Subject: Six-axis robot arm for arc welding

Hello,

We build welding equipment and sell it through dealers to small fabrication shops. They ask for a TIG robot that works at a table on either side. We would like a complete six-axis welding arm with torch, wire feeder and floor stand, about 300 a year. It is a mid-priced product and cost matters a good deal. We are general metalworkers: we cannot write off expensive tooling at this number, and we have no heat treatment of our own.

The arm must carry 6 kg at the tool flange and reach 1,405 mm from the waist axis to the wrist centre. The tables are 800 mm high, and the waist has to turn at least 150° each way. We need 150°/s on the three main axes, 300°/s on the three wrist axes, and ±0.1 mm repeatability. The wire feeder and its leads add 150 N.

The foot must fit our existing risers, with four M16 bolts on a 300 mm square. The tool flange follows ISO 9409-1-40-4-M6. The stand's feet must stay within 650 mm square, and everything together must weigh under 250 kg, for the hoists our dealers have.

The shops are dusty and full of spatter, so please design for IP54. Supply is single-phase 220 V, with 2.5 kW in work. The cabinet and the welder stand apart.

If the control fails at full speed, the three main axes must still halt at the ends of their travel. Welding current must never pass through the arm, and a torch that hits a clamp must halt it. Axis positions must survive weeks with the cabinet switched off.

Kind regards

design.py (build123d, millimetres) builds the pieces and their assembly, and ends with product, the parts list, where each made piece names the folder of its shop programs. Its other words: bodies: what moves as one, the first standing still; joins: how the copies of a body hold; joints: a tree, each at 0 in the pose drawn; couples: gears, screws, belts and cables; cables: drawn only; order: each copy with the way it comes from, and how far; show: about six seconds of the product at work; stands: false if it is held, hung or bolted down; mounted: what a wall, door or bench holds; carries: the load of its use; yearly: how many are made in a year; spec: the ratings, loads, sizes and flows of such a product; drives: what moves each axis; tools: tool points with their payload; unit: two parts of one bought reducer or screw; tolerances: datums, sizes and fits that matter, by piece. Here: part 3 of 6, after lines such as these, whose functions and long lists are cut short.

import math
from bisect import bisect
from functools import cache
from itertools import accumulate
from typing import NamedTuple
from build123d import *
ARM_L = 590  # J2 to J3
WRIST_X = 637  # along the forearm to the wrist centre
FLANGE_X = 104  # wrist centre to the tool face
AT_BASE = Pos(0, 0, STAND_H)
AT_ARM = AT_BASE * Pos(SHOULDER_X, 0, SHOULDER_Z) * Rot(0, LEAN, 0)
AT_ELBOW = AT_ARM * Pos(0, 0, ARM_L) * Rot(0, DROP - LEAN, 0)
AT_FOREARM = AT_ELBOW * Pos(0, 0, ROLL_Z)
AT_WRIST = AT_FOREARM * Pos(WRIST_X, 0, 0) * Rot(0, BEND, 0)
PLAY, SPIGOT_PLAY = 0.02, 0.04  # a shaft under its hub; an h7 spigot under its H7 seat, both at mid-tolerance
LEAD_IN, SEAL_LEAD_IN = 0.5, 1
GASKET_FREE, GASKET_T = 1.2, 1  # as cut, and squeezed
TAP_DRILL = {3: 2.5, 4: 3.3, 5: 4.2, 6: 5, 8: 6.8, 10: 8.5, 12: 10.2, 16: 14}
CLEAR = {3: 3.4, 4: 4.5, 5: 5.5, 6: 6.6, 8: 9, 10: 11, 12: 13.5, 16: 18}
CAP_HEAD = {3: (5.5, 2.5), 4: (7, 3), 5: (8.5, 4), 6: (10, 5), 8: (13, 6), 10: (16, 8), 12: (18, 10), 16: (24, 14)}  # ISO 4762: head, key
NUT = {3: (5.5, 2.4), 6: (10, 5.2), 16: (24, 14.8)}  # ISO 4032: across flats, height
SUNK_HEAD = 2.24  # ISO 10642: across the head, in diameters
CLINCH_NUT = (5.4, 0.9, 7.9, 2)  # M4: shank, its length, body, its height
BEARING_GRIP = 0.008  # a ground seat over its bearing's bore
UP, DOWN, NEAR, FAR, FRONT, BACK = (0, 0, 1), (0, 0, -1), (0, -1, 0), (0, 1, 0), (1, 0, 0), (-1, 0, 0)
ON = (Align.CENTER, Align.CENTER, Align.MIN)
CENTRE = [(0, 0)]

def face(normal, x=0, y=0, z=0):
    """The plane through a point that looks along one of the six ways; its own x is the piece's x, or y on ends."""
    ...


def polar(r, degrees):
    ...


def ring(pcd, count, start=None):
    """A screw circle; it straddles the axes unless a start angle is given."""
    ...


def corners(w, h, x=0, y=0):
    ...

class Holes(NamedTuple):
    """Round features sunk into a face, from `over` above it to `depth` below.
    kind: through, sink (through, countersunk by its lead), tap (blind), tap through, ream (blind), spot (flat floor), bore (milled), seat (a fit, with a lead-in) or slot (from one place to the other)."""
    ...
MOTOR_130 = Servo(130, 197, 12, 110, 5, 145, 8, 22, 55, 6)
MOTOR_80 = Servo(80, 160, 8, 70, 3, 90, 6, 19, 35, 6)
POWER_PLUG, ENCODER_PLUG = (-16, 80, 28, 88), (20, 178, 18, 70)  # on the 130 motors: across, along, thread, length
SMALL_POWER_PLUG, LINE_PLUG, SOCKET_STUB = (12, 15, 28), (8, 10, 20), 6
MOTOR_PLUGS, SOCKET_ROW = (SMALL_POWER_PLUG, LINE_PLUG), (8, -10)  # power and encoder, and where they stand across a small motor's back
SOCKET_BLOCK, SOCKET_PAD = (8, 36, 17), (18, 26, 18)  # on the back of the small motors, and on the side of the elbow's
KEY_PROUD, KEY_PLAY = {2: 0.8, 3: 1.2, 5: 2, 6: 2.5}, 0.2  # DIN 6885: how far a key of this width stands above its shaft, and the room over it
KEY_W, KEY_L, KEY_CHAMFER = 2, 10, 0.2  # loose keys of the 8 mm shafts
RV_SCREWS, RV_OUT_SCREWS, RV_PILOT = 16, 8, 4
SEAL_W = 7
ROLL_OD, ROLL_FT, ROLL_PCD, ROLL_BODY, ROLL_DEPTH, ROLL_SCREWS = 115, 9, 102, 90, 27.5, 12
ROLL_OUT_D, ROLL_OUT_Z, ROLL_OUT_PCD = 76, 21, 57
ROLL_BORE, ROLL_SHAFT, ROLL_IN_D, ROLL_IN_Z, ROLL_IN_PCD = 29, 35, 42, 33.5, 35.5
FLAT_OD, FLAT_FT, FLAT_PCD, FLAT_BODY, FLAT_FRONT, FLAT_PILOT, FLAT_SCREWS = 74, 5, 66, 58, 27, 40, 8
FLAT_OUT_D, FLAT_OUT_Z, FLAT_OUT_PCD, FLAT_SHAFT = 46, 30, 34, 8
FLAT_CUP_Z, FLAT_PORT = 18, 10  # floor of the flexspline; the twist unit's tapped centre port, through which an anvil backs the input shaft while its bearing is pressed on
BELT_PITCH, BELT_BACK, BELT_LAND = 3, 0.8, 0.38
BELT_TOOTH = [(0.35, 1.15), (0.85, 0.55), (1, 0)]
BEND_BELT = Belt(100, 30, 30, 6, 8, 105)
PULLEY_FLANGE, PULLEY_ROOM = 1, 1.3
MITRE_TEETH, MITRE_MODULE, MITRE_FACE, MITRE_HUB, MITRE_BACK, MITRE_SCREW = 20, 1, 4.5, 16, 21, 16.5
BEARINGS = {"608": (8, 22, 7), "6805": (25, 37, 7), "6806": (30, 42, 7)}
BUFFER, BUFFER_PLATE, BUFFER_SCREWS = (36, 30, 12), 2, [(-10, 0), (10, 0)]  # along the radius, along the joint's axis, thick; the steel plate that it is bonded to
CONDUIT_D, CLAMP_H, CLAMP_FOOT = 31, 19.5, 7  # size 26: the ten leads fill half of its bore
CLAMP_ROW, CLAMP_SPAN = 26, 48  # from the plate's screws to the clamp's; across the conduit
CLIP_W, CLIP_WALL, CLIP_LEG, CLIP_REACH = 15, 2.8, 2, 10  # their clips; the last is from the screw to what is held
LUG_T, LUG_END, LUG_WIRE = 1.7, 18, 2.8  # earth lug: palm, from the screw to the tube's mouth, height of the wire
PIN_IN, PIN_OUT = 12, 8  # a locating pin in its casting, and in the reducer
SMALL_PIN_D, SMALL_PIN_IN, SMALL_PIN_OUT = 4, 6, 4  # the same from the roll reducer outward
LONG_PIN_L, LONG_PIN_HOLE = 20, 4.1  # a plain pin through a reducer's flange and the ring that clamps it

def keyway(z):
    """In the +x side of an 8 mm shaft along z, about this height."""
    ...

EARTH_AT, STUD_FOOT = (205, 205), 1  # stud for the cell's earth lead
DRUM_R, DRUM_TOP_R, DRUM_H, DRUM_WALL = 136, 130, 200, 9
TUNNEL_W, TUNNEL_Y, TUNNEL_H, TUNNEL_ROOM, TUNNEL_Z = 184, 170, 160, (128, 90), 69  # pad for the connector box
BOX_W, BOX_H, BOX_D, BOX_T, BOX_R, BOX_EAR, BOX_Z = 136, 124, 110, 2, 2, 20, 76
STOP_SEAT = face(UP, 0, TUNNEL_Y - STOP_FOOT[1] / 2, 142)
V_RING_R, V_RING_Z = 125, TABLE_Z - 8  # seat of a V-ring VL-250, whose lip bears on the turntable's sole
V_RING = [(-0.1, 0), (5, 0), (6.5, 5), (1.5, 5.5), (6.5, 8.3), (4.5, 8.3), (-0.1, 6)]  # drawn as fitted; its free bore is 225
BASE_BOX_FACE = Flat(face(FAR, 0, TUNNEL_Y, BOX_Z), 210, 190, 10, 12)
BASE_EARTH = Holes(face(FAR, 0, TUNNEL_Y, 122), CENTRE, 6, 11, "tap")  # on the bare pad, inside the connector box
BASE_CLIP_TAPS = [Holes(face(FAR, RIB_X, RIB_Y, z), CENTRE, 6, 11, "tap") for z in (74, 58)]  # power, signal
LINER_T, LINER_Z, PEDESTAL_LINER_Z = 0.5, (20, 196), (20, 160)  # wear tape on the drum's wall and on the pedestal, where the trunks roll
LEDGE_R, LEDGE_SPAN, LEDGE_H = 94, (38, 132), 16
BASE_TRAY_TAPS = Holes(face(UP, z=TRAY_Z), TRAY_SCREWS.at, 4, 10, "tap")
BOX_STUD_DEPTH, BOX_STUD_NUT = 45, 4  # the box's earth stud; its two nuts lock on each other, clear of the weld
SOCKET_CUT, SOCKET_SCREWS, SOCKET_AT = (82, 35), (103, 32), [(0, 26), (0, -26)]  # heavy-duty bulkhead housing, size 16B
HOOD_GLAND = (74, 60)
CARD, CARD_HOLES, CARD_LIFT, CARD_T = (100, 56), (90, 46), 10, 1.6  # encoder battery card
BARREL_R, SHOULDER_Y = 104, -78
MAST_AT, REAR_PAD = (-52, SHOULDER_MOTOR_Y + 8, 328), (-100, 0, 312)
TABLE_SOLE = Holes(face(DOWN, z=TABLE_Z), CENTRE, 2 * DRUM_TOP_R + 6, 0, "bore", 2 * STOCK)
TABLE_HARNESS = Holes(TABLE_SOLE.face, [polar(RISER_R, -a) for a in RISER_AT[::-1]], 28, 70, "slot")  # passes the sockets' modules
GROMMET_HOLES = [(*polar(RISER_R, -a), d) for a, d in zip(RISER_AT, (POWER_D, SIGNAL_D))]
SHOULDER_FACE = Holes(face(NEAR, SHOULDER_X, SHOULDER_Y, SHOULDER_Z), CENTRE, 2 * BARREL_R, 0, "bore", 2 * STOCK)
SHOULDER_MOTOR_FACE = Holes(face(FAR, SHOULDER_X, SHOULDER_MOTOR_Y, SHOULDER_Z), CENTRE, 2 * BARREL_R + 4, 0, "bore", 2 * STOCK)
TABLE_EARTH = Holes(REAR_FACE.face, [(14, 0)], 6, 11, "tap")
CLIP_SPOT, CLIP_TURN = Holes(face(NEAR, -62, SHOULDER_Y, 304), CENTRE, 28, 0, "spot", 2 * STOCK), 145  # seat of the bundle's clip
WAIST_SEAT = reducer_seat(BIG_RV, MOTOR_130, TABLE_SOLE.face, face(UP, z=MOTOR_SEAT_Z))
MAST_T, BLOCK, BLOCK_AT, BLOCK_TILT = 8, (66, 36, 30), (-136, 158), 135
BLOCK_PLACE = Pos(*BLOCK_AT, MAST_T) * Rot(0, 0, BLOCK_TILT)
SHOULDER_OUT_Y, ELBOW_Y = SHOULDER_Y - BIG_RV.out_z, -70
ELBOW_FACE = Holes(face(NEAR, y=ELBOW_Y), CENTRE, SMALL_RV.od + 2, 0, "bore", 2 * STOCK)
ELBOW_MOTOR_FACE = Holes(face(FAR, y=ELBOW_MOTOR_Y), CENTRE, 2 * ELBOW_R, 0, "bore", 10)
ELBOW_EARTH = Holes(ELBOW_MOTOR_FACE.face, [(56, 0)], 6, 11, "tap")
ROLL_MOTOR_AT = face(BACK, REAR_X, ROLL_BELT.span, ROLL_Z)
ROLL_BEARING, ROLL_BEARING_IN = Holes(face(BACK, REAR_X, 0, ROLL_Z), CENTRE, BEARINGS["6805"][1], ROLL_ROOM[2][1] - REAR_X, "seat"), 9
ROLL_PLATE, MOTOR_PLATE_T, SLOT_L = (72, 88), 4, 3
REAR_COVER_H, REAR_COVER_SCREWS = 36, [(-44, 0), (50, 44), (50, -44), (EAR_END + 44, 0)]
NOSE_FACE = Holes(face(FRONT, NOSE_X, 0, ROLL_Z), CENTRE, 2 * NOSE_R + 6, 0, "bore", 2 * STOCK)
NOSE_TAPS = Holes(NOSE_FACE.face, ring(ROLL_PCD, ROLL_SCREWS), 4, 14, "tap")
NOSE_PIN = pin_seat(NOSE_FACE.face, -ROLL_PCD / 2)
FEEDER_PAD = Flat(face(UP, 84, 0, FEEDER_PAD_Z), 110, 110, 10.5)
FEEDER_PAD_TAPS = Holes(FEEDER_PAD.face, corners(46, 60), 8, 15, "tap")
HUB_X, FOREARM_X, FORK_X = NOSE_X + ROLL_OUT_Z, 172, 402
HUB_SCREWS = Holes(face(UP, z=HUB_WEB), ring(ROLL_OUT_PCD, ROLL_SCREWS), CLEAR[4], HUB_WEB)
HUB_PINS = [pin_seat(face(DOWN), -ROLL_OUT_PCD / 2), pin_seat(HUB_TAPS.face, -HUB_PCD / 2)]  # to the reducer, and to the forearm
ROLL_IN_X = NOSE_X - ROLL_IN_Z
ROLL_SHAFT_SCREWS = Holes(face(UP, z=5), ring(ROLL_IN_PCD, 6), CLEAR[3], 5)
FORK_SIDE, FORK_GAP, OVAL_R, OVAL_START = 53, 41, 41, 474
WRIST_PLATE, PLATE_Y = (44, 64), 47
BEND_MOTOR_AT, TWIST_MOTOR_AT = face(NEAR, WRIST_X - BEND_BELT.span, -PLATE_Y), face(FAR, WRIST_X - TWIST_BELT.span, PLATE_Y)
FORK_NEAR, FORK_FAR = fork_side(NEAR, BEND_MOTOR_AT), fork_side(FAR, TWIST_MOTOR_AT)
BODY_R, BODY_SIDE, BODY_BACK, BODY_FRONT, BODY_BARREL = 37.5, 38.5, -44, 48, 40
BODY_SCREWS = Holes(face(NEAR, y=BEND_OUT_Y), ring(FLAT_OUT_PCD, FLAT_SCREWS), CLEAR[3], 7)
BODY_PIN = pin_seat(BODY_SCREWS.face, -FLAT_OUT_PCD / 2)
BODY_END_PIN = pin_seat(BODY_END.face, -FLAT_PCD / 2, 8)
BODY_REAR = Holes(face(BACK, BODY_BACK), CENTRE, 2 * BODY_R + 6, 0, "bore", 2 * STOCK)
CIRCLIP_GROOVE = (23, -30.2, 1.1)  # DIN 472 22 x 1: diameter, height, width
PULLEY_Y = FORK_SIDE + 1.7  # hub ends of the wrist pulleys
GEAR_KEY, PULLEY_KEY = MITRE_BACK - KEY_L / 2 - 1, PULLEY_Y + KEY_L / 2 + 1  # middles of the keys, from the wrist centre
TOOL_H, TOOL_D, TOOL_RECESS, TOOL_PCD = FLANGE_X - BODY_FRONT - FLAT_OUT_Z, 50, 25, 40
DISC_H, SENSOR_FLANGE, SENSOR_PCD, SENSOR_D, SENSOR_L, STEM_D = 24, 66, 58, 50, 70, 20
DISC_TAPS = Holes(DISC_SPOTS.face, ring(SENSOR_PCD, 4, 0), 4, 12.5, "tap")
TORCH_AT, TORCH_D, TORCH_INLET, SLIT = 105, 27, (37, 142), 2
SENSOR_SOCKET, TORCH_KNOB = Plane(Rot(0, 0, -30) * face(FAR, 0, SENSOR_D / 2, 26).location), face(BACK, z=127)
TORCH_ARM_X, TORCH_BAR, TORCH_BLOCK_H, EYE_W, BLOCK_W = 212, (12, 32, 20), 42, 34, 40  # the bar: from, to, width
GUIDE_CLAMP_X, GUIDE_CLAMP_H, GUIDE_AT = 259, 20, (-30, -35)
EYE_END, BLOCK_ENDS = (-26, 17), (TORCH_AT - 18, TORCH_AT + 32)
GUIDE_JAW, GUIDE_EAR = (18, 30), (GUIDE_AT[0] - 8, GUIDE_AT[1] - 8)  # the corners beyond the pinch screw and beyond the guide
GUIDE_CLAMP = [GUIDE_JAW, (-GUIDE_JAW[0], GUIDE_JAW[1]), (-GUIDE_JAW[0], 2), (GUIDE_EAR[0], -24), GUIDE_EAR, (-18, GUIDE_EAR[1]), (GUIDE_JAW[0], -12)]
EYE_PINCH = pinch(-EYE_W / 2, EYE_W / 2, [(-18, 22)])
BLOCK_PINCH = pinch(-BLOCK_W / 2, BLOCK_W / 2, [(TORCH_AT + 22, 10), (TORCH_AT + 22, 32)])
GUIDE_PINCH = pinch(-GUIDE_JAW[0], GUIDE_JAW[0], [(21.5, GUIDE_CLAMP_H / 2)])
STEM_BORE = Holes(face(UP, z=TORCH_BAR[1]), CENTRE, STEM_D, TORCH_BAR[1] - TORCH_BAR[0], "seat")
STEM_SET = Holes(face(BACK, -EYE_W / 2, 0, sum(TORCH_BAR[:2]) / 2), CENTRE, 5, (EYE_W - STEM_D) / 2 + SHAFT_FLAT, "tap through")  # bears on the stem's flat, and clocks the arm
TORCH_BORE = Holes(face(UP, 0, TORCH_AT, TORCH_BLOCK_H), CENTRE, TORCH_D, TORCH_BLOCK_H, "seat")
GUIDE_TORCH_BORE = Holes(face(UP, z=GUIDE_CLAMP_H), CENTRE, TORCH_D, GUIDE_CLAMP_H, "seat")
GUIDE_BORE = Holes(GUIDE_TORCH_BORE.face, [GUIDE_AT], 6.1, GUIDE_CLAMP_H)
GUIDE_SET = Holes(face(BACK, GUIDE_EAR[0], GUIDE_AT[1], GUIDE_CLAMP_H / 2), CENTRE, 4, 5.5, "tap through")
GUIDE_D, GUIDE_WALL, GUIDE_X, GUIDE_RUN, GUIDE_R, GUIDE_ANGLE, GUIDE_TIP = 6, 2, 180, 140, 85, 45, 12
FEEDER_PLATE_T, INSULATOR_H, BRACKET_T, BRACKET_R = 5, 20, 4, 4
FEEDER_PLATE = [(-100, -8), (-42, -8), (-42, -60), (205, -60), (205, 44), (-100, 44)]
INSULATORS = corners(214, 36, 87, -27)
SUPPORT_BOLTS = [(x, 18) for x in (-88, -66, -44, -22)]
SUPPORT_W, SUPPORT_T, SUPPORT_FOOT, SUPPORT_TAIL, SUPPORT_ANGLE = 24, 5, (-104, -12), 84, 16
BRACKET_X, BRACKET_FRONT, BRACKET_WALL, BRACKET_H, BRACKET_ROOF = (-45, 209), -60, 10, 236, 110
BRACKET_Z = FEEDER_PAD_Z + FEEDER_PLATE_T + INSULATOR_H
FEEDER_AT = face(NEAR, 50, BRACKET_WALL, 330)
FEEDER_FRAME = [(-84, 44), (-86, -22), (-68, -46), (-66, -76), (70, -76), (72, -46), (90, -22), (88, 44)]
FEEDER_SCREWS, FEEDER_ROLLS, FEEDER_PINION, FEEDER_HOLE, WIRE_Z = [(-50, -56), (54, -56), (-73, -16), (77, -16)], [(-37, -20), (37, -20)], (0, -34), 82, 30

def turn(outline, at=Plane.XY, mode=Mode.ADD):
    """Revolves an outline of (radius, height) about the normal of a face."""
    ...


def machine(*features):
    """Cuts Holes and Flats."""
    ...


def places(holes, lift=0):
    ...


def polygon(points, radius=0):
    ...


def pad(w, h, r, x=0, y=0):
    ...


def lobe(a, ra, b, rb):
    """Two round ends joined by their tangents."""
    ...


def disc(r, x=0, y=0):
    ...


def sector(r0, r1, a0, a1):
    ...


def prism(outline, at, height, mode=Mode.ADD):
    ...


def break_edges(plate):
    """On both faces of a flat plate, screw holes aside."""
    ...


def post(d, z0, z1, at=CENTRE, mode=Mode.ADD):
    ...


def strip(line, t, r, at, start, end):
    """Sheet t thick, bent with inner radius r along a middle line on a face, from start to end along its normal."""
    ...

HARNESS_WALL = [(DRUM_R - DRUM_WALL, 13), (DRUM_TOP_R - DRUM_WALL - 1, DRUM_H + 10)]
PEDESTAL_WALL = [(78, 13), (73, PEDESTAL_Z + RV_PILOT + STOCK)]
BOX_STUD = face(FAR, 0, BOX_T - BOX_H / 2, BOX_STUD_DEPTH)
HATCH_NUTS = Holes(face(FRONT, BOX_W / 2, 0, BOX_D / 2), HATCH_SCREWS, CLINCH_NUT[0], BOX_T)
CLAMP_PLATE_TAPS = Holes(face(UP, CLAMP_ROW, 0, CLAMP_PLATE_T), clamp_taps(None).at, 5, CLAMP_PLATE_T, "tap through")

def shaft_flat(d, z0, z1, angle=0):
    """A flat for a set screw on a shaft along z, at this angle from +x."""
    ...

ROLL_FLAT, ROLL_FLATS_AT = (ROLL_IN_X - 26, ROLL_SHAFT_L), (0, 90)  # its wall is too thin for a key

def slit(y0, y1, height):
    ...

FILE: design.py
def torch_arm_outline():
    half = [(EYE_W / 2, EYE_END[0]), (EYE_W / 2, EYE_END[1]), (TORCH_BAR[2] / 2, EYE_END[1] + 10), (TORCH_BAR[2] / 2, BLOCK_ENDS[0] - 4), (BLOCK_W / 2, BLOCK_ENDS[0] + 12), (BLOCK_W / 2, BLOCK_ENDS[1])]
    with BuildSketch() as outline:
        add(polygon(half + [(-x, y) for x, y in half[::-1]]))
        fillet(outline.vertices().filter_by(lambda v: EYE_END[0] < v.Y < BLOCK_ENDS[1]), 9)
        fillet(outline.vertices().filter_by(lambda v: v.Y < EYE_END[0] + 0.1 or v.Y > BLOCK_ENDS[1] - 0.1), 2)
    return outline.sketch


def make_torch_arm():
    with BuildPart() as arm:
        prism(torch_arm_outline(), Plane.XY, TORCH_BLOCK_H)
        for z0, z1 in ((0, TORCH_BAR[0]), (TORCH_BAR[1], TORCH_BLOCK_H)):  # the bar is lower than the torch's clamp
            with Locations((0, BLOCK_ENDS[0], z0)):
                Box(2 * BLOCK_W, 2 * TORCH_AT, z1 - z0, align=(Align.CENTER, Align.MAX, Align.MIN), mode=Mode.SUBTRACT)
        machine(STEM_BORE, STEM_SET, TORCH_BORE, *EYE_PINCH, *BLOCK_PINCH)
        slit(0, EYE_END[0], TORCH_BLOCK_H)
        slit(TORCH_AT, BLOCK_ENDS[1], TORCH_BLOCK_H)
    return arm.part


def guide_clamp_outline():
    with BuildSketch() as outline:
        add(polygon(GUIDE_CLAMP))
        for p in GUIDE_CLAMP:
            fillet(outline.vertices().sort_by_distance(p)[0], 2 if p[1] == GUIDE_JAW[1] or p == GUIDE_EAR else 9)
    return outline.sketch


def make_guide_clamp():
    with BuildPart() as clamp:
        prism(guide_clamp_outline(), Plane.XY, GUIDE_CLAMP_H)
        machine(GUIDE_TORCH_BORE, GUIDE_BORE, GUIDE_SET, *GUIDE_PINCH)
        slit(0, GUIDE_JAW[1], GUIDE_CLAMP_H)
    return clamp.part


def make_wire_guide():
    """Stands swung aside; for welding it is turned toward the torch and let down 8 mm in its clamp, so that the wire passes the nozzle's lip by 1.6 mm and meets the arc 3 mm under the electrode."""
    with BuildPart() as guide:
        with BuildLine(Plane.YZ) as path:
            run = Line((0, 0), (0, GUIDE_RUN))
            bend = JernArc(run @ 1, run % 1, GUIDE_R, GUIDE_ANGLE)
            Line(bend @ 1, bend @ 1 + (bend % 1) * GUIDE_TIP)
        with BuildSketch():
            Circle(GUIDE_D / 2)
            Circle(GUIDE_D / 2 - GUIDE_WALL, mode=Mode.SUBTRACT)
        sweep(path=path.line)
    return guide.part


FEEDER_BOLTS = [(FEEDER_PAD.face.origin.X + x, y) for x, y in FEEDER_PAD_TAPS.at]


def feeder_plate_outline():
    with BuildSketch() as outline:
        add(polygon(FEEDER_PLATE, 6))
        with Locations(*FEEDER_BOLTS):
            Circle(CLEAR[8] / 2, mode=Mode.SUBTRACT)
        with Locations(*INSULATORS, *SUPPORT_BOLTS):
            Circle(CLEAR[6] / 2, mode=Mode.SUBTRACT)
    return outline.sketch


def make_feeder_plate():
    with BuildPart() as plate:
        break_edges(prism(feeder_plate_outline(), Plane.XY, FEEDER_PLATE_T))
    return plate.part


SUPPORT_KNEE = (SUPPORT_FOOT[0], SUPPORT_T / 2)
SUPPORT_TIP = Plane((SUPPORT_KNEE[0] - polar(SUPPORT_TAIL - 10, SUPPORT_ANGLE)[0], 0, SUPPORT_KNEE[1] + polar(SUPPORT_TAIL - 10, SUPPORT_ANGLE)[1]), x_dir=FAR,
                    z_dir=(math.sin(math.radians(SUPPORT_ANGLE)), 0, math.cos(math.radians(SUPPORT_ANGLE)))).offset(SUPPORT_T / 2)
SUPPORT_TAP = Holes(SUPPORT_TIP, CENTRE, 5, SUPPORT_T, "tap through")


def make_lead_support():
    with BuildPart() as support:
        tail = polar(SUPPORT_TAIL, 180 - SUPPORT_ANGLE)
        strip([(SUPPORT_FOOT[1], SUPPORT_KNEE[1]), SUPPORT_KNEE, (SUPPORT_KNEE[0] + tail[0], SUPPORT_KNEE[1] + tail[1])], SUPPORT_T, SUPPORT_T, Plane.XZ, -SUPPORT_W / 2, SUPPORT_W / 2)
        post(CLEAR[6], 0, SUPPORT_T, [(x, 0) for x, _ in SUPPORT_BOLTS], Mode.SUBTRACT)
        machine(SUPPORT_TAP)
    return support.part


def make_feeder_bracket():
    """Floor, wall, and a roof over the feeder's motor."""
    t, wall = BRACKET_T, Pos(0, 0, -BRACKET_Z) * FEEDER_AT.location
    with BuildPart() as bracket:
        strip([(BRACKET_FRONT, t / 2), (BRACKET_WALL + t / 2, t / 2), (BRACKET_WALL + t / 2, BRACKET_H - t / 2), (BRACKET_ROOF, BRACKET_H - t / 2)], t, BRACKET_R, Plane.YZ, *BRACKET_X)
        post(CLEAR[6], 0, t, INSULATORS, Mode.SUBTRACT)
        machine(Holes(Plane(wall), FEEDER_SCREWS, CLEAR[6], t), Holes(Plane(wall), [FEEDER_PINION], FEEDER_HOLE, t, "bore"))
    return bracket.part


# ---------------------------------------------------------------- bought parts
def hexagon(across, z0, z1, mode=Mode.ADD):
    with BuildSketch(Plane.XY.offset(z0)) as section:
        RegularPolygon(across / 2, 6, major_radius=False)
    extrude(section.sketch, z1 - z0, mode=mode)


@cache
def make_screw(d, length, kind="ISO4762"):
    head, key = CAP_HEAD[d]
    top = d if kind == "ISO4762" else 0.55 * d
    with BuildPart() as screw:
        crown = [(head / 2, 0), (head / 2, top, 0.1 * d)] if kind == "ISO4762" else [(0.95 * d, 0), (0.95 * d, 0.1 * d), (0.8 * d, 0.3 * d), (0.4 * d, top)]
        turn([(0, -length), (d / 2, -length, 0.12 * d), (d / 2, 0), *crown, (0, top)])
        hexagon(key if kind == "ISO4762" else 0.62 * d, 0.45 * top, top, Mode.SUBTRACT)
    return screw.part


@cache
def make_sunk_screw(d, length):
    """The top of its head lies on z = 0."""
    r = SUNK_HEAD * d / 2
    with BuildPart() as screw:
        turn([(0, -length), (d / 2, -length, 0.12 * d), (d / 2, d / 2 - r), (r, 0), (0, 0)])
        hexagon(0.62 * d, -0.55 * d, 0, Mode.SUBTRACT)
    return screw.part


@cache
def make_set_screw(d, length):
    with BuildPart() as screw:
        turn([(0, -length), (d / 2, -length, 0.12 * d), (d / 2, 0), (0, 0)])
        hexagon(d / 2, -0.4 * length, 0, Mode.SUBTRACT)
    return screw.part


@cache
def make_nut(d):
    with BuildPart() as nut:
        hexagon(NUT[d][0], 0, NUT[d][1])
        post(d, 0, NUT[d][1], mode=Mode.SUBTRACT)
    return nut.part


@cache
def make_tube(bore, outside, length, edge=0):
    """Washers, dowels and spacers."""
    with BuildPart() as tube:
        ends = [(outside / 2, z, edge) if edge else (outside / 2, z) for z in (0, length)]
        turn([(bore / 2, 0), *ends, (bore / 2, length)])
    return tube.part


@cache
def make_locating_pin(d, shank=PIN_IN, head=PIN_OUT):
    """Its head is relieved to a diamond, so that it clocks the flange and leaves the centring to the pilot."""
    with BuildPart() as pin:
        turn([(0, -head), (d / 2, -head, 0.1 * head), (d / 2, 0), (d / 2 + 0.01, 0), (d / 2 + 0.01, shank, 0.05 * shank), (0, shank)])
        for s in (1, -1):
            prism(polygon([(s * 0.36 * d, 0), (s * 0.08 * d, 0.6 * d), (s * d, 0), (s * 0.08 * d, -0.6 * d)]), Plane.XY, -head, Mode.SUBTRACT)
    return pin.part


@cache
def make_shaft_key():
    with BuildPart() as key:
        with BuildSketch():
            SlotOverall(KEY_L, KEY_W)
        extrude(amount=KEY_W)
        chamfer(key.faces().sort_by(Axis.Z)[0].edges() + key.faces().sort_by(Axis.Z)[-1].edges(), KEY_CHAMFER)
    return key.part


def hub_keyway(bore, key, z0, z1):
    """Broached through the +x side of a bore along z."""
    prism(pad(bore / 2 + KEY_PROUD[key] + KEY_PLAY, key + PLAY, 0, (bore / 2 + KEY_PROUD[key] + KEY_PLAY) / 2), face(UP, z=z0), z1 - z0, Mode.SUBTRACT)


@cache
def make_weld_stud():
    with BuildPart() as stud:
        turn([(0, 0), (3.75, 0), (3.75, STUD_FOOT), (3, STUD_FOOT), (3, 25, 0.6), (0, 25)])
    return stud.part


@cache
def make_clinch_nut():
    shank, length, body, height = CLINCH_NUT
    with BuildPart() as nut:
        turn([(2, -length), (shank / 2, -length), (shank / 2, 0), (body / 2, 0), (body / 2, height), (2, height)])
    return nut.part


@cache
def make_earth_lug():
    """The wire leaves along x."""
    with BuildPart() as lug:
        prism(lobe((0, 0), 5, (8, 0), 2.5), Plane.XY, LUG_T)
        turn([(0, 8), (2.75, 8, 1), (2.75, LUG_END), (1.9, LUG_END), (1.9, 10), (0, 10)], face(FRONT, z=LUG_WIRE))
        post(6.4, 0, LUG_T, mode=Mode.SUBTRACT)
    return lug.part


def make_circlip():
    r = CIRCLIP_GROOVE[0] / 2
    with BuildPart() as circlip:
        post(2 * r, 0, 1)
        post(2 * r - 4, 0, 1, [(0, -0.5)], Mode.SUBTRACT)
        post(4, 0, 1, [(-4.3, -8.3), (4.3, -8.3)])
        post(2, 0, 1, [(-4.3, -8.3), (4.3, -8.3)], Mode.SUBTRACT)
        prism(pad(4.4, r, 0, 0, -r), Plane.XY, 1, Mode.SUBTRACT)
    return circlip.part


def make_standoff():
    with BuildPart() as standoff:
        hexagon(NUT[3][0], 0, CARD_LIFT)
        post(3, 0, CARD_LIFT, mode=Mode.SUBTRACT)
    return standoff.part


@cache
def make_grease_plug():
    with BuildPart() as plug:
        turn([(0, -8), (5, -8, 0.8), (5, 0), (7, 0), (7, 3, 0.5), (0, 3)])
        hexagon(5, -2, 3, Mode.SUBTRACT)
    return plug.part


@cache
def make_bearing(name, part):
    bore, outside, width = BEARINGS[name]
    race = bore + 0.32 * (outside - bore)
    with BuildPart() as bearing:
        if part == "inner":
            turn([(bore / 2, 0, 0.3), (race / 2, 0), (race / 2, width), (bore / 2, width, 0.3)])
        else:
            land = outside / 2 - 0.14 * (outside - bore)
            turn([(race / 2 + 0.05, 0.3), (land, 0.3), (land, 0), (outside / 2, 0, 0.3), (outside / 2, width, 0.3), (land, width), (land, width - 0.3), (race / 2 + 0.05, width - 0.3)])
    return bearing.part


def motor_section(m):
    """The square body, with its corners cut back for the flange screws."""
    notch = m.pcd / math.sqrt(8) - CAP_HEAD[m.screw][0] / 2 - 0.8
    with BuildSketch() as outline:
        Rectangle(m.side, m.side)
        with Locations(*corners(m.side, m.side)):
            RectangleRounded(m.side - 2 * notch, m.side - 2 * notch, m.screw / 2, mode=Mode.SUBTRACT)
    return outline.sketch


def rotor_outline(m, gap=0):
    """Shaft, magnets, brake disc and encoder disc."""
    r, points = m.shaft / 2 + gap, []
    for radius, z0, z1 in ((0.27, m.flange + 6, 0.56 * m.length), (0.3, 0.7 * m.length, 0.73 * m.length), (0.2, 0.9 * m.length, 0.91 * m.length)):
        points += [(r, z0 - gap), (radius * m.side + gap, z0 - gap), (radius * m.side + gap, z1 + gap), (r, z1 + gap)]
    return [(0, -m.shaft_l), (r, -m.shaft_l, LEAD_IN), *points[:-1], (0, points[-1][1])]


def plug_face(m, plug):
    return Plane((-m.side / 2, plug[0], plug[1]), x_dir=DOWN, z_dir=BACK)


def motor_sockets(m):
    """Where the power and the encoder plug of a smaller motor seat."""
    if m == MOTOR_80:
        return [face(NEAR, -(m.side + SOCKET_PAD[2]) / 2, -SOCKET_PAD[1] / 2, share * m.length) for share in (0.33, 0.91)]
    return [face(BACK, m.side / 2 - 1 - SOCKET_BLOCK[0], y, m.length + SOCKET_BLOCK[2] / 2) for y in SOCKET_ROW]


@cache
def make_motor(m, part):
    """Flange face on z = 0, body above, shaft below."""
    z0, z1 = {"stator": (m.flange, 0.6 * m.length), "brake": (0.6 * m.length, 0.82 * m.length), "encoder": (0.82 * m.length, m.length), "rotor": (0, 0)}[part]
    with BuildPart() as motor:
        if part == "rotor":
            turn(rotor_outline(m))
            with Locations((m.shaft / 2, 0, 3 - m.shaft_l)):
                Box(2 * KEY_PROUD[m.key], m.key, m.shaft_l - 12, align=ON)
            if gear_screw(m):
                post(gear_screw(m), -m.shaft_l, 18 - m.shaft_l, mode=Mode.SUBTRACT)
        else:
            prism(motor_section(m), Plane.XY.offset(z0), z1 - z0)
            chamfer(motor.faces().sort_by(Axis.Z)[-1].edges(), m.side / (50 if part == "encoder" else 130))
            if part == "stator":
                prism(pad(m.side, m.side, 0.08 * m.side), Plane.XY, m.flange)
                turn([(0, -m.pilot_h), (m.pilot / 2 - SPIGOT_PLAY / 2, -m.pilot_h, LEAD_IN), (m.pilot / 2 - SPIGOT_PLAY / 2, 0), (0, 0)])
                post(CLEAR[m.screw], 0, m.flange, ring(m.pcd, 4), Mode.SUBTRACT)
            plug = {"stator": POWER_PLUG, "encoder": ENCODER_PLUG}.get(part)
            if plug and m == MOTOR_130:
                prism(pad(plug[2] + 10, plug[2] + 10, 3), plug_face(m, plug), 4)
                prism(disc(plug[2] / 2), plug_face(m, plug), 20)
            elif plug and m == MOTOR_80:
                socket = motor_sockets(m)[part == "encoder"]
                prism(pad(*SOCKET_PAD[:2], 2), plug_face(m, (0, socket.origin.Z)), SOCKET_PAD[2])
                prism(disc(MOTOR_PLUGS[part == "encoder"][0] / 2), socket, SOCKET_STUB)
            elif part == "encoder":
                prism(pad(*SOCKET_BLOCK[:2], 1, motor_sockets(m)[0].origin.X + SOCKET_BLOCK[0] / 2) & motor_section(m), face(UP, z=m.length), SOCKET_BLOCK[2])
                for socket, (thread, *_) in zip(motor_sockets(m), MOTOR_PLUGS):
                    prism(disc(thread / 2), socket, SOCKET_STUB)
            turn(rotor_outline(m, 0.4), mode=Mode.SUBTRACT)
    return motor.part


def gear_screw(m):
    return {MOTOR_130: 6, MOTOR_80: 5}.get(m)


def plug_drop(plug):
    return plug[2] + 22


@cache
def make_motor_plug(plug):
    """An angled, keyed circular plug with its coupling nut."""
    d, length = plug[2:]
    with BuildPart() as shell:
        turn([(d / 2, 8), (d / 2 + 4, 8, 1), (d / 2 + 4, 30, 1), (d / 2 + 1, 30), (d / 2 + 1, length + d / 2 + 3, 3), (0, length + d / 2 + 3), (0, 20), (d / 2, 20)])
        turn([(0, 0), (d / 2 - 1, 0), (d / 2 - 1, d / 2 + 8), (d / 2 + 2, d / 2 + 8, 1), (d / 2 + 2, d + 14, 1), (d / 2 - 3, d + 14), (d / 2 - 4, plug_drop(plug)), (0, plug_drop(plug))], face(FRONT, z=length))
    return shell.part


@cache
def make_line_plug(plug):
    """A straight, keyed circular plug with its coupling nut."""
    thread, d, length = plug
    with BuildPart() as shell:
        turn([(thread / 2, 1), (d / 2, 1, 0.3), (d / 2, 0.5 * length, 0.3), (d / 2 - 0.5, 0.5 * length), (d / 2 - 0.5, length, 1), (0, length), (0, SOCKET_STUB), (thread / 2, SOCKET_STUB)])
    return shell.part


def rv_cranks(rv):
    return ring(0.48 * rv.body, 3, 0)


def rv_levels(rv):
    """Where the two cycloid discs and the two main bearings begin."""
    return (21 - rv.spigot, 30 - rv.spigot), (8 - rv.spigot, 40 - rv.spigot)


@cache
def make_cycloid(rv, part):
    """Flange seat on z = 0, spigot below, output above."""
    back, wall, crank = -rv.spigot, rv.body / 17, 0.09 * rv.body
    bore, posts = rv.body / 2 - wall, ring(0.48 * rv.body, 3, 60)
    with BuildPart() as unit:
        if part == "case":
            r, root = rv.body / 2 - SPIGOT_PLAY / 2, rv.body / 2 - 0.8 * rv.cord
            turn([(bore, back), (r, back, 1), (r, -9), (root, -9), (root, 1.4 * rv.cord - 9), (r, 1.4 * rv.cord - 9), (r, 0), (rv.od / 2, 0, 0.5), (rv.od / 2, rv.flange, 1), (r, rv.flange),
                  (r, rv.front, 1), (bore, rv.front)])
            post(CLEAR[rv.screw], 0, rv.flange, ring(rv.pcd, RV_SCREWS), Mode.SUBTRACT)
        elif part == "carrier":
            post(2 * (bore - wall), back + 7, back + 20)
            post(0.17 * rv.body, back + 20, back + 39, posts)
            turn([(0, back + 39), (bore - wall, back + 39), (bore - wall, back + 50), (rv.out_d / 2 - SPIGOT_PLAY / 2, back + 50), (rv.out_d / 2 - SPIGOT_PLAY / 2, rv.out_z, 1), (0, rv.out_z)])
            post(crank + 0.1, back, back + 43, rv_cranks(rv), Mode.SUBTRACT)
            post(rv.gear + 4, back, back + 20, mode=Mode.SUBTRACT)
            machine(Holes(face(UP, z=rv.out_z), CENTRE, 10, 10, "tap"), Holes(face(UP, z=rv.out_z), CENTRE, TAP_DRILL[10], rv.out_z - back - 39, "bore"))  # grease outlet
            post(rv.out_screw, rv.out_z - 1.5 * rv.out_screw - 3, rv.out_z, ring(rv.out_pcd, RV_OUT_SCREWS), Mode.SUBTRACT)
            post(rv.dowel + PLAY, rv.out_z - PIN_OUT - 0.2, rv.out_z, ring(rv.out_pcd, 1, 0), Mode.SUBTRACT)
        elif part == "bearing":
            turn([(bore - wall, 0, 0.5), (bore - 0.05, 0, 0.5), (bore - 0.05, 10, 0.5), (bore - wall, 10, 0.5)])
        elif part == "disc":
            turn([(rv.gear / 2 + 2, 0), (bore - 0.5, 0), (bore - 0.5, 8), (rv.gear / 2 + 2, 8)])
            post(0.17 * rv.body + 4, 0, 8, posts, Mode.SUBTRACT)
            post(crank + 0.1, 0, 8, rv_cranks(rv), Mode.SUBTRACT)
        else:  # crankshaft with its spur gear
            post(0.48 * rv.body - rv.gear - 0.6, back, back + 6)
            post(crank, back + 6, back + 43)
    return unit.part


@cache
def make_input_gear(rv, m):
    """Comes with the reducer; keyed to the motor's shaft, and placed as the motor is. A bonded seal under its screw shuts the grease out of its bore and keyway."""
    tip, floor = rv.spigot - rv.motor_z - 7, -m.shaft_l - 8
    with BuildPart() as gear:
        turn([(m.shaft / 2 + PLAY / 2, -m.pilot_h - 1, LEAD_IN), (rv.sleeve / 2, -m.pilot_h - 1, LEAD_IN), (rv.sleeve / 2, floor, 3), (rv.gear / 2, floor), (rv.gear / 2, tip, 1),
              (CAP_HEAD[gear_screw(m)][0] / 2 + 0.5, tip), (CAP_HEAD[gear_screw(m)][0] / 2 + 0.5, floor), (CLEAR[gear_screw(m)] / 2, floor), (CLEAR[gear_screw(m)] / 2, -m.shaft_l),
              (m.shaft / 2 + PLAY / 2, -m.shaft_l)])
        with Locations((m.shaft / 2, 0, -m.shaft_l)):
            Box(m.key - 0.4, m.key + 0.02, m.shaft_l, align=ON, mode=Mode.SUBTRACT)
    return gear.part


@cache
def make_lip_seal(shaft, outside):
    """Its lip looks down, at the grease."""
    r, bore = shaft / 2, outside / 2
    with BuildPart() as seal:
        turn([(r, 0.5), (r + 2, 0), (r + 2.5, SEAL_W - 2), (bore - 2, SEAL_W - 2), (bore - 2, 0), (bore, 0, LEAD_IN), (bore, SEAL_W), (r + 1, SEAL_W), (r, 2)])
    return seal.part


def make_v_ring():
    with BuildPart() as seal:
        turn([(V_RING_R + r, z) for r, z in V_RING])
    return seal.part


@cache
def make_o_ring(bore, cord):
    with BuildPart() as o_ring:
        Torus((bore + cord) / 2, cord / 2)
    return o_ring.part


@cache
def make_roll_unit(part):
    """Flange seat on z = 0, input below, output above."""
    with BuildPart() as unit:
        if part == "housing":
            r, hole = ROLL_BODY / 2 - SPIGOT_PLAY / 2, ROLL_SHAFT / 2 + 0.45
            turn([(hole, -ROLL_DEPTH), (r, -ROLL_DEPTH, 0.8), (r, 0), (ROLL_OD / 2, 0), (ROLL_OD / 2, ROLL_FT), (r, ROLL_FT), (r, ROLL_OUT_Z - 3, 0.8), (ROLL_OUT_D / 2 + 0.45, ROLL_OUT_Z - 3),
                  (ROLL_OUT_D / 2 + 0.45, 2), (hole, 2)])
            post(CLEAR[4], 0, ROLL_FT, NOSE_TAPS.at, Mode.SUBTRACT)
            post(LONG_PIN_HOLE, 0, ROLL_FT, NOSE_PIN.at, Mode.SUBTRACT)
        elif part == "output":
            turn([(ROLL_SHAFT / 2 + 0.45, 2.3), (ROLL_OUT_D / 2 - SPIGOT_PLAY / 2, 2.3), (ROLL_OUT_D / 2 - SPIGOT_PLAY / 2, ROLL_OUT_Z, LEAD_IN), (ROLL_SHAFT / 2 + 0.45, ROLL_OUT_Z)])
            post(4, ROLL_OUT_Z - 6.5, ROLL_OUT_Z, HUB_SCREWS.at, Mode.SUBTRACT)
            post(SMALL_PIN_D + PLAY, ROLL_OUT_Z - SMALL_PIN_OUT - 0.5, ROLL_OUT_Z, HUB_PINS[0].at, Mode.SUBTRACT)
        else:
            turn([(ROLL_BORE / 2, -ROLL_IN_Z), (ROLL_IN_D / 2 - SPIGOT_PLAY / 2, -ROLL_IN_Z, LEAD_IN), (ROLL_IN_D / 2 - SPIGOT_PLAY / 2, -ROLL_DEPTH - 0.2), (ROLL_SHAFT / 2, -ROLL_DEPTH - 0.2), (ROLL_SHAFT / 2, ROLL_OUT_Z + 1),
                  (ROLL_BORE / 2, ROLL_OUT_Z + 1)])
            post(3, -ROLL_IN_Z, 5.5 - ROLL_IN_Z, ROLL_SHAFT_SCREWS.at, Mode.SUBTRACT)
    return unit.part


@cache
def make_flat_unit(part, reach=0, port=False):
    """Input face on z = 0, output above; reach: the length of the input shaft; port: the output has its centre port."""
    r, out = FLAT_BODY / 2 - SPIGOT_PLAY / 2, FLAT_OUT_D / 2 - SPIGOT_PLAY / 2
    with BuildPart() as unit:
        if part == "housing":
            turn([(5.6, -1), (FLAT_PILOT / 2 - SPIGOT_PLAY / 2, -1, 0.3), (FLAT_PILOT / 2 - SPIGOT_PLAY / 2, 0), (FLAT_OD / 2, 0, 0.3), (FLAT_OD / 2, FLAT_FT, LEAD_IN), (r, FLAT_FT), (r, FLAT_FRONT, LEAD_IN),
                  (out + 0.3, FLAT_FRONT), (out + 0.3, 4), (5.6, 4)])
            post(CLEAR[3], 0, FLAT_FT, ring(FLAT_PCD, FLAT_SCREWS), Mode.SUBTRACT)
            post(LONG_PIN_HOLE, 0, FLAT_FT, BODY_END_PIN.at, Mode.SUBTRACT)
        elif part == "output":  # flexspline and the inner ring of the crossed roller bearing
            turn([(20.5, 4.3), (out, 4.3), (out, FLAT_OUT_Z, LEAD_IN), (0, FLAT_OUT_Z), (0, FLAT_CUP_Z), (20.5, FLAT_CUP_Z)])
            if port:
                post(FLAT_PORT, FLAT_CUP_Z, FLAT_OUT_Z, mode=Mode.SUBTRACT)
            post(3, FLAT_OUT_Z - 6.5, FLAT_OUT_Z, BODY_SCREWS.at, Mode.SUBTRACT)
            post(SMALL_PIN_D + PLAY, FLAT_OUT_Z - SMALL_PIN_OUT - 0.5, FLAT_OUT_Z, BODY_PIN.at, Mode.SUBTRACT)
        else:  # wave generator on its shaft
            end, seat = (FLAT_SHAFT - BEARING_GRIP) / 2, (FLAT_SHAFT + BEARING_GRIP) / 2
            collar = [(end, -1), (5.3, -1)] if reach < 20 else [(end, -26), (seat, -25), (seat, -17), (5.3, -17)]
            turn([(0, -reach), (end, -reach, LEAD_IN), *collar, (5.3, 5), (20.2, 5), (20.2, 12), (0, 12)])
            machine(keyway(FORK_SIDE - PULLEY_KEY if reach < 20 else GEAR_KEY - BODY_FRONT))
    return unit.part


def belt_path(b):
    """Pitch radii, the slope of the runs and their length."""
    r1, r2 = (n * BELT_PITCH / (2 * math.pi) for n in (b.driver, b.driven))
    slope = math.asin((r1 - r2) / b.span)
    return r1, r2, slope, b.span * math.cos(slope)

def belt_point(b, s, h):
    """The point s along the loop, clockwise from the top of the driver, and h outside the pitch line."""
    r1, r2, a, run = belt_path(b)
    wrap = r2 * (math.pi - 2 * a)
    if s < run:
        return (r1 + h) * math.sin(a) + s * math.cos(a), (r1 + h) * math.cos(a) - s * math.sin(a)
    if s < run + wrap:
        t = math.pi / 2 - a - (s - run) / r2
        return b.span + (r2 + h) * math.cos(t), (r2 + h) * math.sin(t)
    s -= run + wrap
    if s < run:
        return b.span + (r2 + h) * math.sin(a) - s * math.cos(a), -(r2 + h) * math.cos(a) - s * math.sin(a)
    t = a - math.pi / 2 - (s - run) / r1
    return (r1 + h) * math.cos(t), (r1 + h) * math.sin(t)


def make_belt(b):
    """Placed as its driving pulley is."""
    r1, r2, _, _ = belt_path(b)
    tooth = [(-u, depth) for u, depth in BELT_TOOTH[::-1]] + BELT_TOOTH
    with BuildPart() as belt:
        at = Plane.XY.offset(b.hub + PULLEY_FLANGE + PULLEY_ROOM / 2)
        prism(lobe((0, 0), r1 + BELT_BACK, (b.span, 0), r2 + BELT_BACK), at, b.width)
        prism(polygon([belt_point(b, (k + 0.5) * BELT_PITCH + u, -BELT_LAND - depth) for k in range(b.teeth) for u, depth in tooth]), at, b.width, Mode.SUBTRACT)
    return belt.part


def pulley_hub(bore):
    return bore + 14


def pulley_screws(key):
    """Where the set screws stand: one on the key, or one on each flat."""
    return (0,) if key else ROLL_FLATS_AT


@cache
def make_pulley(b, driven, bore, key, turned=0):
    """Hub end on z = 0; the grooves stand where the belt's teeth lie. A driven pulley has no outer flange, so that the belt slides on."""
    r1, r2, a, run = belt_path(b)
    r, teeth = (r2, b.driven) if driven else (r1, b.driver)
    first = 90 - math.degrees(a + ((BELT_PITCH / 2 - run) % BELT_PITCH if driven else -BELT_PITCH / 2) / r) - turned
    low, high = b.hub + PULLEY_FLANGE, b.hub + PULLEY_FLANGE + b.width + PULLEY_ROOM
    with BuildPart() as pulley:
        groove = [(-1.15, 0), (-0.55, 1.3), (0.55, 1.3), (1.15, 0)]
        prism(polygon([polar(r - BELT_LAND - depth, first + 360 * k / teeth + math.degrees(u / r)) for k in range(teeth) for u, depth in groove]), Plane.XY.offset(low), high - low)
        post(pulley_hub(bore), 0, b.hub)
        post(2 * r + 3, b.hub, low)
        if not driven:
            post(2 * r + 3, high, high + PULLEY_FLANGE)
        post(bore + PLAY, 0, high + PULLEY_FLANGE, mode=Mode.SUBTRACT)
        if key:
            hub_keyway(bore, key, 0, high + PULLEY_FLANGE)
        for angle in pulley_screws(key):
            prism(disc(2), face(FRONT, z=b.hub / 2).rotated((0, 0, angle)), pulley_hub(bore), Mode.SUBTRACT)
    return pulley.part


@cache
def make_mitre_gear():
    """Straight bevel teeth with their apex at the origin; keyway and set screw along x."""
    r, s = MITRE_TEETH * MITRE_MODULE / 2, math.sqrt(0.5)
    cone, involute = r / s, lambda t: math.tan(t) - t
    toe, pressure = 1 - MITRE_FACE / cone, math.radians(20)
    flank = []
    for h in (-1.5, -0.7, -0.3, 0.1, 0.55, 1):
        rho = cone + h * MITRE_MODULE
        t = (math.pi * MITRE_MODULE / 2 - 0.1) / (2 * cone) + involute(pressure) - involute(math.acos(min(cone * math.cos(pressure) / rho, 1)))
        flank.append(Vector(r + s * (rho * math.cos(t) - cone), rho * math.sin(t), r - s * (rho * math.cos(t) - cone)))
    heel = flank + [Vector(p.X, -p.Y, p.Z) for p in flank[::-1]]
    root = (r - 1.25 * s * MITRE_MODULE, r + 1.25 * s * MITRE_MODULE)
    with BuildPart() as gear:
        turn([(FLAT_SHAFT / 2 + PLAY / 2, toe * root[1]), (toe * root[0], toe * root[1]), root, (MITRE_HUB / 2, 12), (MITRE_HUB / 2, MITRE_BACK, 0.3), (FLAT_SHAFT / 2 + PLAY / 2, MITRE_BACK)])
        with PolarLocations(0, MITRE_TEETH, 90 / MITRE_TEETH):
            add(Solid.make_loft([Wire.make_polygon([p * k for p in heel]) for k in (toe + 0.01, 0.99)], ruled=True))
        hub_keyway(FLAT_SHAFT, KEY_W, 0, MITRE_BACK)
        prism(disc(2), face(FRONT, z=MITRE_SCREW), MITRE_HUB, Mode.SUBTRACT)
    return gear.part


@cache
def make_buffer(part):
    """Its steel plate lies on z = 0; the screws' heads bear on the plate, deep under the rubber's face."""
    z0, z1, hole = (0, BUFFER_PLATE, CLEAR[4]) if part == "plate" else (BUFFER_PLATE, BUFFER[2], 8)
    with BuildPart() as buffer:
        prism(pad(*BUFFER[:2], 2), face(UP, z=z0), z1 - z0)
        post(hole, z0, z1, BUFFER_SCREWS, Mode.SUBTRACT)
    return buffer.part


@cache
def make_conduit_clamp():
    """The conduit runs along x."""
    with BuildPart() as clamp:
        prism(pad(16, CLAMP_SPAN + 13, 4), Plane.XY, CLAMP_FOOT)
        prism(disc(CLAMP_H - 0.6, 0, CLAMP_H), face(FRONT, -7), 14)
        prism(disc(CONDUIT_D / 2 + 0.2, 0, CLAMP_H), face(FRONT, -8), 16, Mode.SUBTRACT)
        post(CLEAR[5], 0, CLAMP_FOOT, CLAMP_PLATE_TAPS.at, Mode.SUBTRACT)
    return clamp.part


@cache
def make_socket():
    """Bulkhead housing with its insert and locking studs; the panel's face is z = 0."""
    with BuildPart() as socket:
        prism(pad(113, 43, 4), Plane.XY, 5)
        prism(pad(93, 43, 5), Plane.XY, 29)
        prism(pad(SOCKET_CUT[0] - 2, SOCKET_CUT[1] - 2, 2), Plane.XY, -20)
        prism(disc(2.5, 0, 24), face(NEAR, y=24), 48)
        prism(pad(84, 35, 2), Plane.XY.offset(14), 15, Mode.SUBTRACT)
        post(2.5, 14, 26, [(7.5 * i - 33.75, 7 * j - 10.5) for i in range(10) for j in (0, 3)])
        post(CLEAR[4], 0, 5, corners(*SOCKET_SCREWS), Mode.SUBTRACT)
    return socket.part


@cache
def make_socket_gasket():
    with BuildPart() as gasket:
        prism(pad(113, 43, 4), Plane.XY, GASKET_FREE)
        prism(pad(*SOCKET_CUT, 2), Plane.XY, GASKET_FREE, Mode.SUBTRACT)
        post(CLEAR[4], 0, GASKET_FREE, corners(*SOCKET_SCREWS), Mode.SUBTRACT)
    return gasket.part


@cache
def make_hood():
    """The cable's plug with its side gland; it latches over the studs of its socket."""
    with BuildPart() as hood:
        prism(pad(93, 43, 5), Plane.XY.offset(29), 56)
        chamfer(hood.faces().sort_by(Axis.Z)[-1].edges(), 4)
        turn([(0, 40), (18, 40), (18, 56), (16, 56), (16, HOOD_GLAND[0], 3), (0, HOOD_GLAND[0])], face(BACK, z=HOOD_GLAND[1]))
        prism(pad(82, 33, 2), Plane.XY.offset(26), 3)
        for s in (1, -1):
            prism(pad(40, 22, 4, 0, 30), face(NEAR, y=s * 21.5 + (3 if s > 0 else 0)), 3)
        prism(disc(2.5, 0, 24), face(NEAR, y=24), 48, Mode.SUBTRACT)
    return hood.part


def make_grommet(outline, length, holes):
    with BuildPart() as grommet:
        prism(outline, Plane.XY, -length)
        chamfer(grommet.faces().sort_by(Axis.Z)[0].edges(), 0.8)
        for x, y, d in holes:
            post(d, -length, 0, [(x, y)], Mode.SUBTRACT)
    return grommet.part


def make_harness_grommet():
    (a, b), r = TABLE_HARNESS.at, TABLE_HARNESS.d / 2 + 0.35
    return make_grommet(lobe(a, r, b, r), 20, GROMMET_HOLES)


def liner_outline(wall, heights, thickness):
    (r0, z0), (r1, z1) = wall
    line = [(r0 + (r1 - r0) * (z - z0) / (z1 - z0), z) for z in heights]
    return line + [(r + thickness, z) for r, z in line[::-1]]


def make_harness_liner():
    """Cut away at the tunnel's mouth."""
    with BuildPart() as liner:
        turn(liner_outline(HARNESS_WALL, LINER_Z, -LINER_T))
        prism(pad(TUNNEL_ROOM[0] + 4, 100, 0, 0, DRUM_R), Plane.XY, TUNNEL_Z + TUNNEL_ROOM[1] / 2 + 2, Mode.SUBTRACT)
    return liner.part


def make_pedestal_liner():
    """Ends on both sides of the tray's ledge."""
    with BuildPart() as liner:
        turn(liner_outline(PEDESTAL_WALL, PEDESTAL_LINER_Z, LINER_T))
        prism(sector(70, LEDGE_R, LEDGE_SPAN[0] - 2, LEDGE_SPAN[1] + 2), Plane.XY, DRUM_H, Mode.SUBTRACT)
    return liner.part


def clip_middle(d, y=0):
    return d / 2 + CLIP_REACH, y, d / 2 + CLIP_WALL


def make_cable_clip(d):
    """The screw stands at the origin, and the cable runs along y."""
    loop = face(NEAR, *clip_middle(d, CLIP_W / 2))
    with BuildPart() as clip:
        prism(disc(d / 2 + CLIP_WALL - 0.1), loop, CLIP_W)
        prism(pad(loop.origin.X + 14, CLIP_W - 1, 6, loop.origin.X / 2), Plane.XY, CLIP_LEG)
        prism(disc(d / 2), loop, CLIP_W, Mode.SUBTRACT)
        post(6.4, 0, CLIP_LEG, mode=Mode.SUBTRACT)
    return clip.part


def make_conduit_fitting():
    with BuildPart() as fitting:
        turn([(6, -8), (8, -8, 0.8), (8, 0), (8.5, 0), (8.5, 30, 0.5), (7.5, 30), (7.5, 52, 0.5), (6, 52)])
        hexagon(20, 0, 9)
        post(12, 0, 9, mode=Mode.SUBTRACT)
    return fitting.part


def make_guide_coupler():
    with BuildPart() as coupler:
        turn([(1, -22), (5, -22, 1), (5, 10, 1), (GUIDE_D / 2, 10), (GUIDE_D / 2, 0), (1, 0)])
    return coupler.part


def make_tie_mount():
    with BuildPart() as mount:
        prism(pad(22, 20, 3), Plane.XY, 10)
        post(9.5, 4, 10, mode=Mode.SUBTRACT)
        post(CLEAR[5], 0, 4, mode=Mode.SUBTRACT)
    return mount.part


@cache
def make_insulator():
    with BuildPart() as insulator:
        turn([(0, 0), (12, 0, 2), (12, INSULATOR_H, 2), (0, INSULATOR_H)])
        for z in (0, INSULATOR_H - 8.5):
            post(6, z, z + 8.5, mode=Mode.SUBTRACT)
    return insulator.part


@cache
def make_feeder(part):
    """Four-roll wire drive; its back lies on z = 0 and the wire runs along x."""
    with BuildPart() as feeder:
        if part == "frame":
            prism(polygon(FEEDER_FRAME, 5), Plane.XY, 10)
            prism(pad(132, 11, 3, 2, -70), Plane.XY, 36)
            for x in (-75, 79):  # wire guides and the arms' pivots
                prism(pad(16, 16, 3, x, -2), Plane.XY, WIRE_Z + 8)
                turn([(0, 10), (8, 10), (8, 23), (6, 23), (6, 41), (9.5, 41), (9.5, 46, 1), (0, 46)], Plane.XY.shift_origin((x, 26, 0)))
            for x0, x1 in ((-102, -62), (62, 170)):
                prism(disc(4.5, 0, WIRE_Z), face(FRONT, x0), x1 - x0)
            prism(disc(1, 0, WIRE_Z), face(FRONT, -102), 272, Mode.SUBTRACT)
            post(6, 0, 10, FEEDER_SCREWS, Mode.SUBTRACT)
            post(10, 0, 10, [FEEDER_PINION], Mode.SUBTRACT)
            for at in FEEDER_ROLLS:  # axles with their nuts
                turn([(0, 10), (5, 10), (5, 36), (10, 36), (10, 45, 2), (0, 45)], Plane.XY.shift_origin((*at, 0)))
        elif part == "motor":
            turn([(0, -128), (30, -128, 3), (30, -108), (38, -108, 2), (38, 0), (5, 0), (5, 22), (10, 22), (10, 31, 2), (0, 31)], Plane.XY.shift_origin((*FEEDER_PINION, 0)))
        elif part == "gears":
            prism(polygon([(-62, 6), (-66, -44), (-58, -62), (62, -62), (68, -44), (66, 6)], 6), Plane.XY.offset(10), 3)
            for at, teeth in (*((p, 24) for p in FEEDER_ROLLS), (FEEDER_PINION, 14)):
                prism(Pos(at) * polygon([polar(teeth + h, 360 * (k + u) / teeth) for k in range(teeth) for u, h in ((0, -2.4), (0.2, 0.4), (0.45, 0.4), (0.65, -2.4))]), Plane.XY.offset(13), 9)
            post(39, 22, 36, FEEDER_ROLLS)
            post(10, 10, 36, [*FEEDER_ROLLS, FEEDER_PINION], Mode.SUBTRACT)
        else:  # a pressure arm with its roll and its setting knob, hinged at the rear or at the front
            s, x, knob = (-1, -75, -12) if part == "rear arm" else (1, 79, 50)
            prism(polygon([(x + s * 9, 8), (x + s * 9, 43), (s * 3, 43), (s * 3, 22), (s * 16, 8)], 4), Plane.XY.offset(23), 18)
            post(30, 25, 35, [(s * 37, 15.5)])
            turn([(0, 0), (4, 0), (4, 14), (7.5, 14, 1), (7.5, 40, 2), (0, 40)], face(FAR, knob, 43, 32))
            post(12, 23, 41, [(x, 26)], Mode.SUBTRACT)
    return feeder.part


def make_sensor(part):
    """Spring-loaded torch mount with a switch."""
    boot, shoulder = SENSOR_L + 16, TORCH_ARM_X + TORCH_BAR[0] - FLANGE_X - DISC_H
    with BuildPart() as sensor:
        if part == "body":
            r = SENSOR_D / 2
            turn([(0, 0), (SENSOR_FLANGE / 2, 0), (SENSOR_FLANGE / 2, 5, 0.5), (r - 0.5, 5), (r - 0.5, 10), (r, 11), (r, SENSOR_L - 8), (r - 3, SENSOR_L), (0, SENSOR_L)])
            post(CLEAR[4], 0, 5, DISC_TAPS.at, Mode.SUBTRACT)
            prism(disc(LINE_PLUG[0] / 2), SENSOR_SOCKET.offset(-3), SOCKET_STUB + 3)
        elif part == "boot":
            turn([(13, SENSOR_L), (21, SENSOR_L), (21, SENSOR_L + 4), (18, SENSOR_L + 6), (19, SENSOR_L + 10), (16, boot), (13, boot)])
        else:
            end = shoulder + TORCH_BAR[1] - TORCH_BAR[0]
            turn([(0, SENSOR_L), (13, SENSOR_L), (13, shoulder), (STEM_D / 2, shoulder), (STEM_D / 2, end, LEAD_IN), (0, end)])
            shaft_flat(STEM_D, shoulder, end, 180)
    return sensor.part


def make_torch(part):
    """Straight TIG machine torch; z is measured from the wrist centre."""
    r = TORCH_D / 2
    with BuildPart() as torch:
        turn({"handle": [(0, 104), (13, 104), (20, 128), (22, 200, 3), (0, 200)],
              "barrel": [(0, 200), (r + 3, 200), (r + 3, TORCH_ARM_X), (r, TORCH_ARM_X), (r, 358, 1), (0, 358)],
              "nozzle": [(5, 358), (12, 358), (12, 384), (7, 400), (5, 400)],
              "electrode": [(0, 358), (1.2, 358), (1.2, 401), (0.2, 406), (0, 406)]}[part])
        if part == "handle":  # inlet for current and gas, and the knob of the gas valve
            prism(lobe((0, 0), 17, (0, TORCH_INLET[0]), 15), Plane.XY.offset(TORCH_INLET[1]), 36)
            turn([(0, 0), (5, 0), (5, 22), (9, 22, 1), (9, 32, 2), (0, 32)], TORCH_KNOB)
    return torch.part


# ---------------------------------------------------------------- places
FLIP = Rot(180, 0, 0)
AT_RV = [AT_BASE * TABLE_SOLE.face.location, AT_BASE * SHOULDER_FACE.face.location, AT_ELBOW * ELBOW_FACE.face.location]  # cases of waist, shoulder and elbow
AT_CARRIER = [AT_RV[0], AT_ARM * face(NEAR, y=SHOULDER_Y).location, AT_ARM * face(NEAR, 0, ELBOW_Y, ARM_L).location]
AT_MOTOR = [AT_BASE * WAIST_SEAT["pilot"].face.location, AT_BASE * SHOULDER_MOTOR_FACE.face.location, AT_ELBOW * ELBOW_MOTOR_FACE.face.location]
AT_POWER_PLUG, AT_ENCODER_PLUG = ([at * plug_face(MOTOR_130, p).location * Rot(0, 0, a) for at, a in zip(AT_MOTOR, (0, -90))] for p in (POWER_PLUG, ENCODER_PLUG))
AT_ROLL_PLATE, AT_WRIST_PLATE = AT_ELBOW * ROLL_MOTOR_AT.location, [AT_FOREARM * p.location for p in (BEND_MOTOR_AT, TWIST_MOTOR_AT)]
AT_ROLL_UNIT, AT_ROLL_SHAFT, AT_REAR = AT_ELBOW * NOSE_FACE.face.location, AT_FOREARM * face(BACK, ROLL_IN_X).location, AT_ELBOW * ROLL_BEARING.face.location
AT_ROLL_MOTOR, AT_WRIST_MOTOR = AT_ROLL_PLATE * FLIP * Rot(0, 0, 90), [at * FLIP * Rot(0, 0, a) for at, a in zip(AT_WRIST_PLATE, (0, 180))]  # plugs down; plugs toward each other
AT_ROLL_PULLEY = [at * Pos(0, 0, MOTOR_PLATE_T + 3) for at in (AT_ROLL_PLATE, AT_REAR)]
AT_HUB, AT_TUBE = (AT_FOREARM * face(FRONT, x).location for x in (HUB_X, FOREARM_X))
AT_BEND_UNIT, AT_BEND_OUTPUT = AT_FOREARM * face(FAR, WRIST_X, -FORK_SIDE).location, AT_WRIST * face(FAR, y=-FORK_SIDE).location
AT_SUPPORT, AT_CROSS, AT_TWIST = AT_FOREARM * face(FAR, WRIST_X, FORK_SIDE).location, AT_WRIST * face(FAR).location, AT_WRIST * face(FRONT).location
AT_BEND_PULLEY = [AT_WRIST_PLATE[0] * Pos(x, 0, PULLEY_Y - PLATE_Y) for x in (0, BEND_BELT.span)]
AT_TWIST_PULLEY = [AT_WRIST_PLATE[1] * Pos(0, 0, PULLEY_Y - PLATE_Y), AT_CROSS * Pos(0, 0, PULLEY_Y)]
AT_SIDE = [AT_FOREARM * side["recess"].face.location for side in (FORK_NEAR, FORK_FAR)]
AT_REAR_COVER, AT_SIDE_COVER = AT_REAR * Pos(0, 0, GASKET_T), [at * Pos(0, 0, GASKET_T) for at in AT_SIDE]
AT_SLEEVE, AT_WRIST_CAP = AT_REAR_COVER * Pos(0, 0, REAR_COVER_H), AT_WRIST * BODY_REAR.face.location
AT_NOSE, AT_TOOL, AT_DISC, AT_SENSOR, AT_TORCH_ARM = (AT_TWIST * Pos(0, 0, z) for z in (BODY_FRONT, FLANGE_X - TOOL_H, FLANGE_X, FLANGE_X + DISC_H, TORCH_ARM_X))
AT_TORCH = AT_TWIST * Pos(0, TORCH_AT, 0)
AT_GUIDE_CLAMP, AT_GUIDE = AT_TORCH * Pos(0, 0, GUIDE_CLAMP_X), AT_TORCH * Pos(*GUIDE_AT, GUIDE_X)
AT_BOX = AT_BASE * BASE_BOX_FACE.face.offset(GASKET_T).location
AT_SOCKET = [AT_BOX * Pos(*at, BOX_D + GASKET_T) for at in SOCKET_AT]  # signal, power
AT_HATCH, AT_STUD = AT_BOX * HATCH_NUTS.face.offset(GASKET_T).location, AT_BOX * BOX_STUD.location
AT_CARD, AT_TRAY, AT_STOP = AT_HATCH * FLIP, AT_BASE * BASE_TRAY_TAPS.face.location, AT_BASE * STOP_SEAT.location
AT_LUG = [AT_BASE * BASE_EARTH.face.location, AT_BASE * places(TABLE_EARTH)[0], AT_ELBOW * places(ELBOW_EARTH)[0] * Rot(0, 0, -90),  # on base, turntable and elbow
          *(AT_STUD * Pos(0, 0, BOX_STUD_NUT + NUT[6][1] + k * LUG_T) * Rot(0, 0, 90 * k) for k in (0, 1))]  # in the box: from the socket, and on to the base
AT_CLIP = AT_BASE * CLIP_SPOT.face.location * Rot(0, 0, CLIP_TURN)
AT_TRUNK_CLIP = [AT_BASE * tap.face.location * Rot(0, 0, a) for tap, a in zip(BASE_CLIP_TAPS, (-90, 90))]  # power, signal
AT_MAST = AT_BASE * face(NEAR, MAST_AT[0], MAST_AT[1] + MAST_T, MAST_AT[2]).location
AT_BLOCK = AT_MAST * BLOCK_PLACE
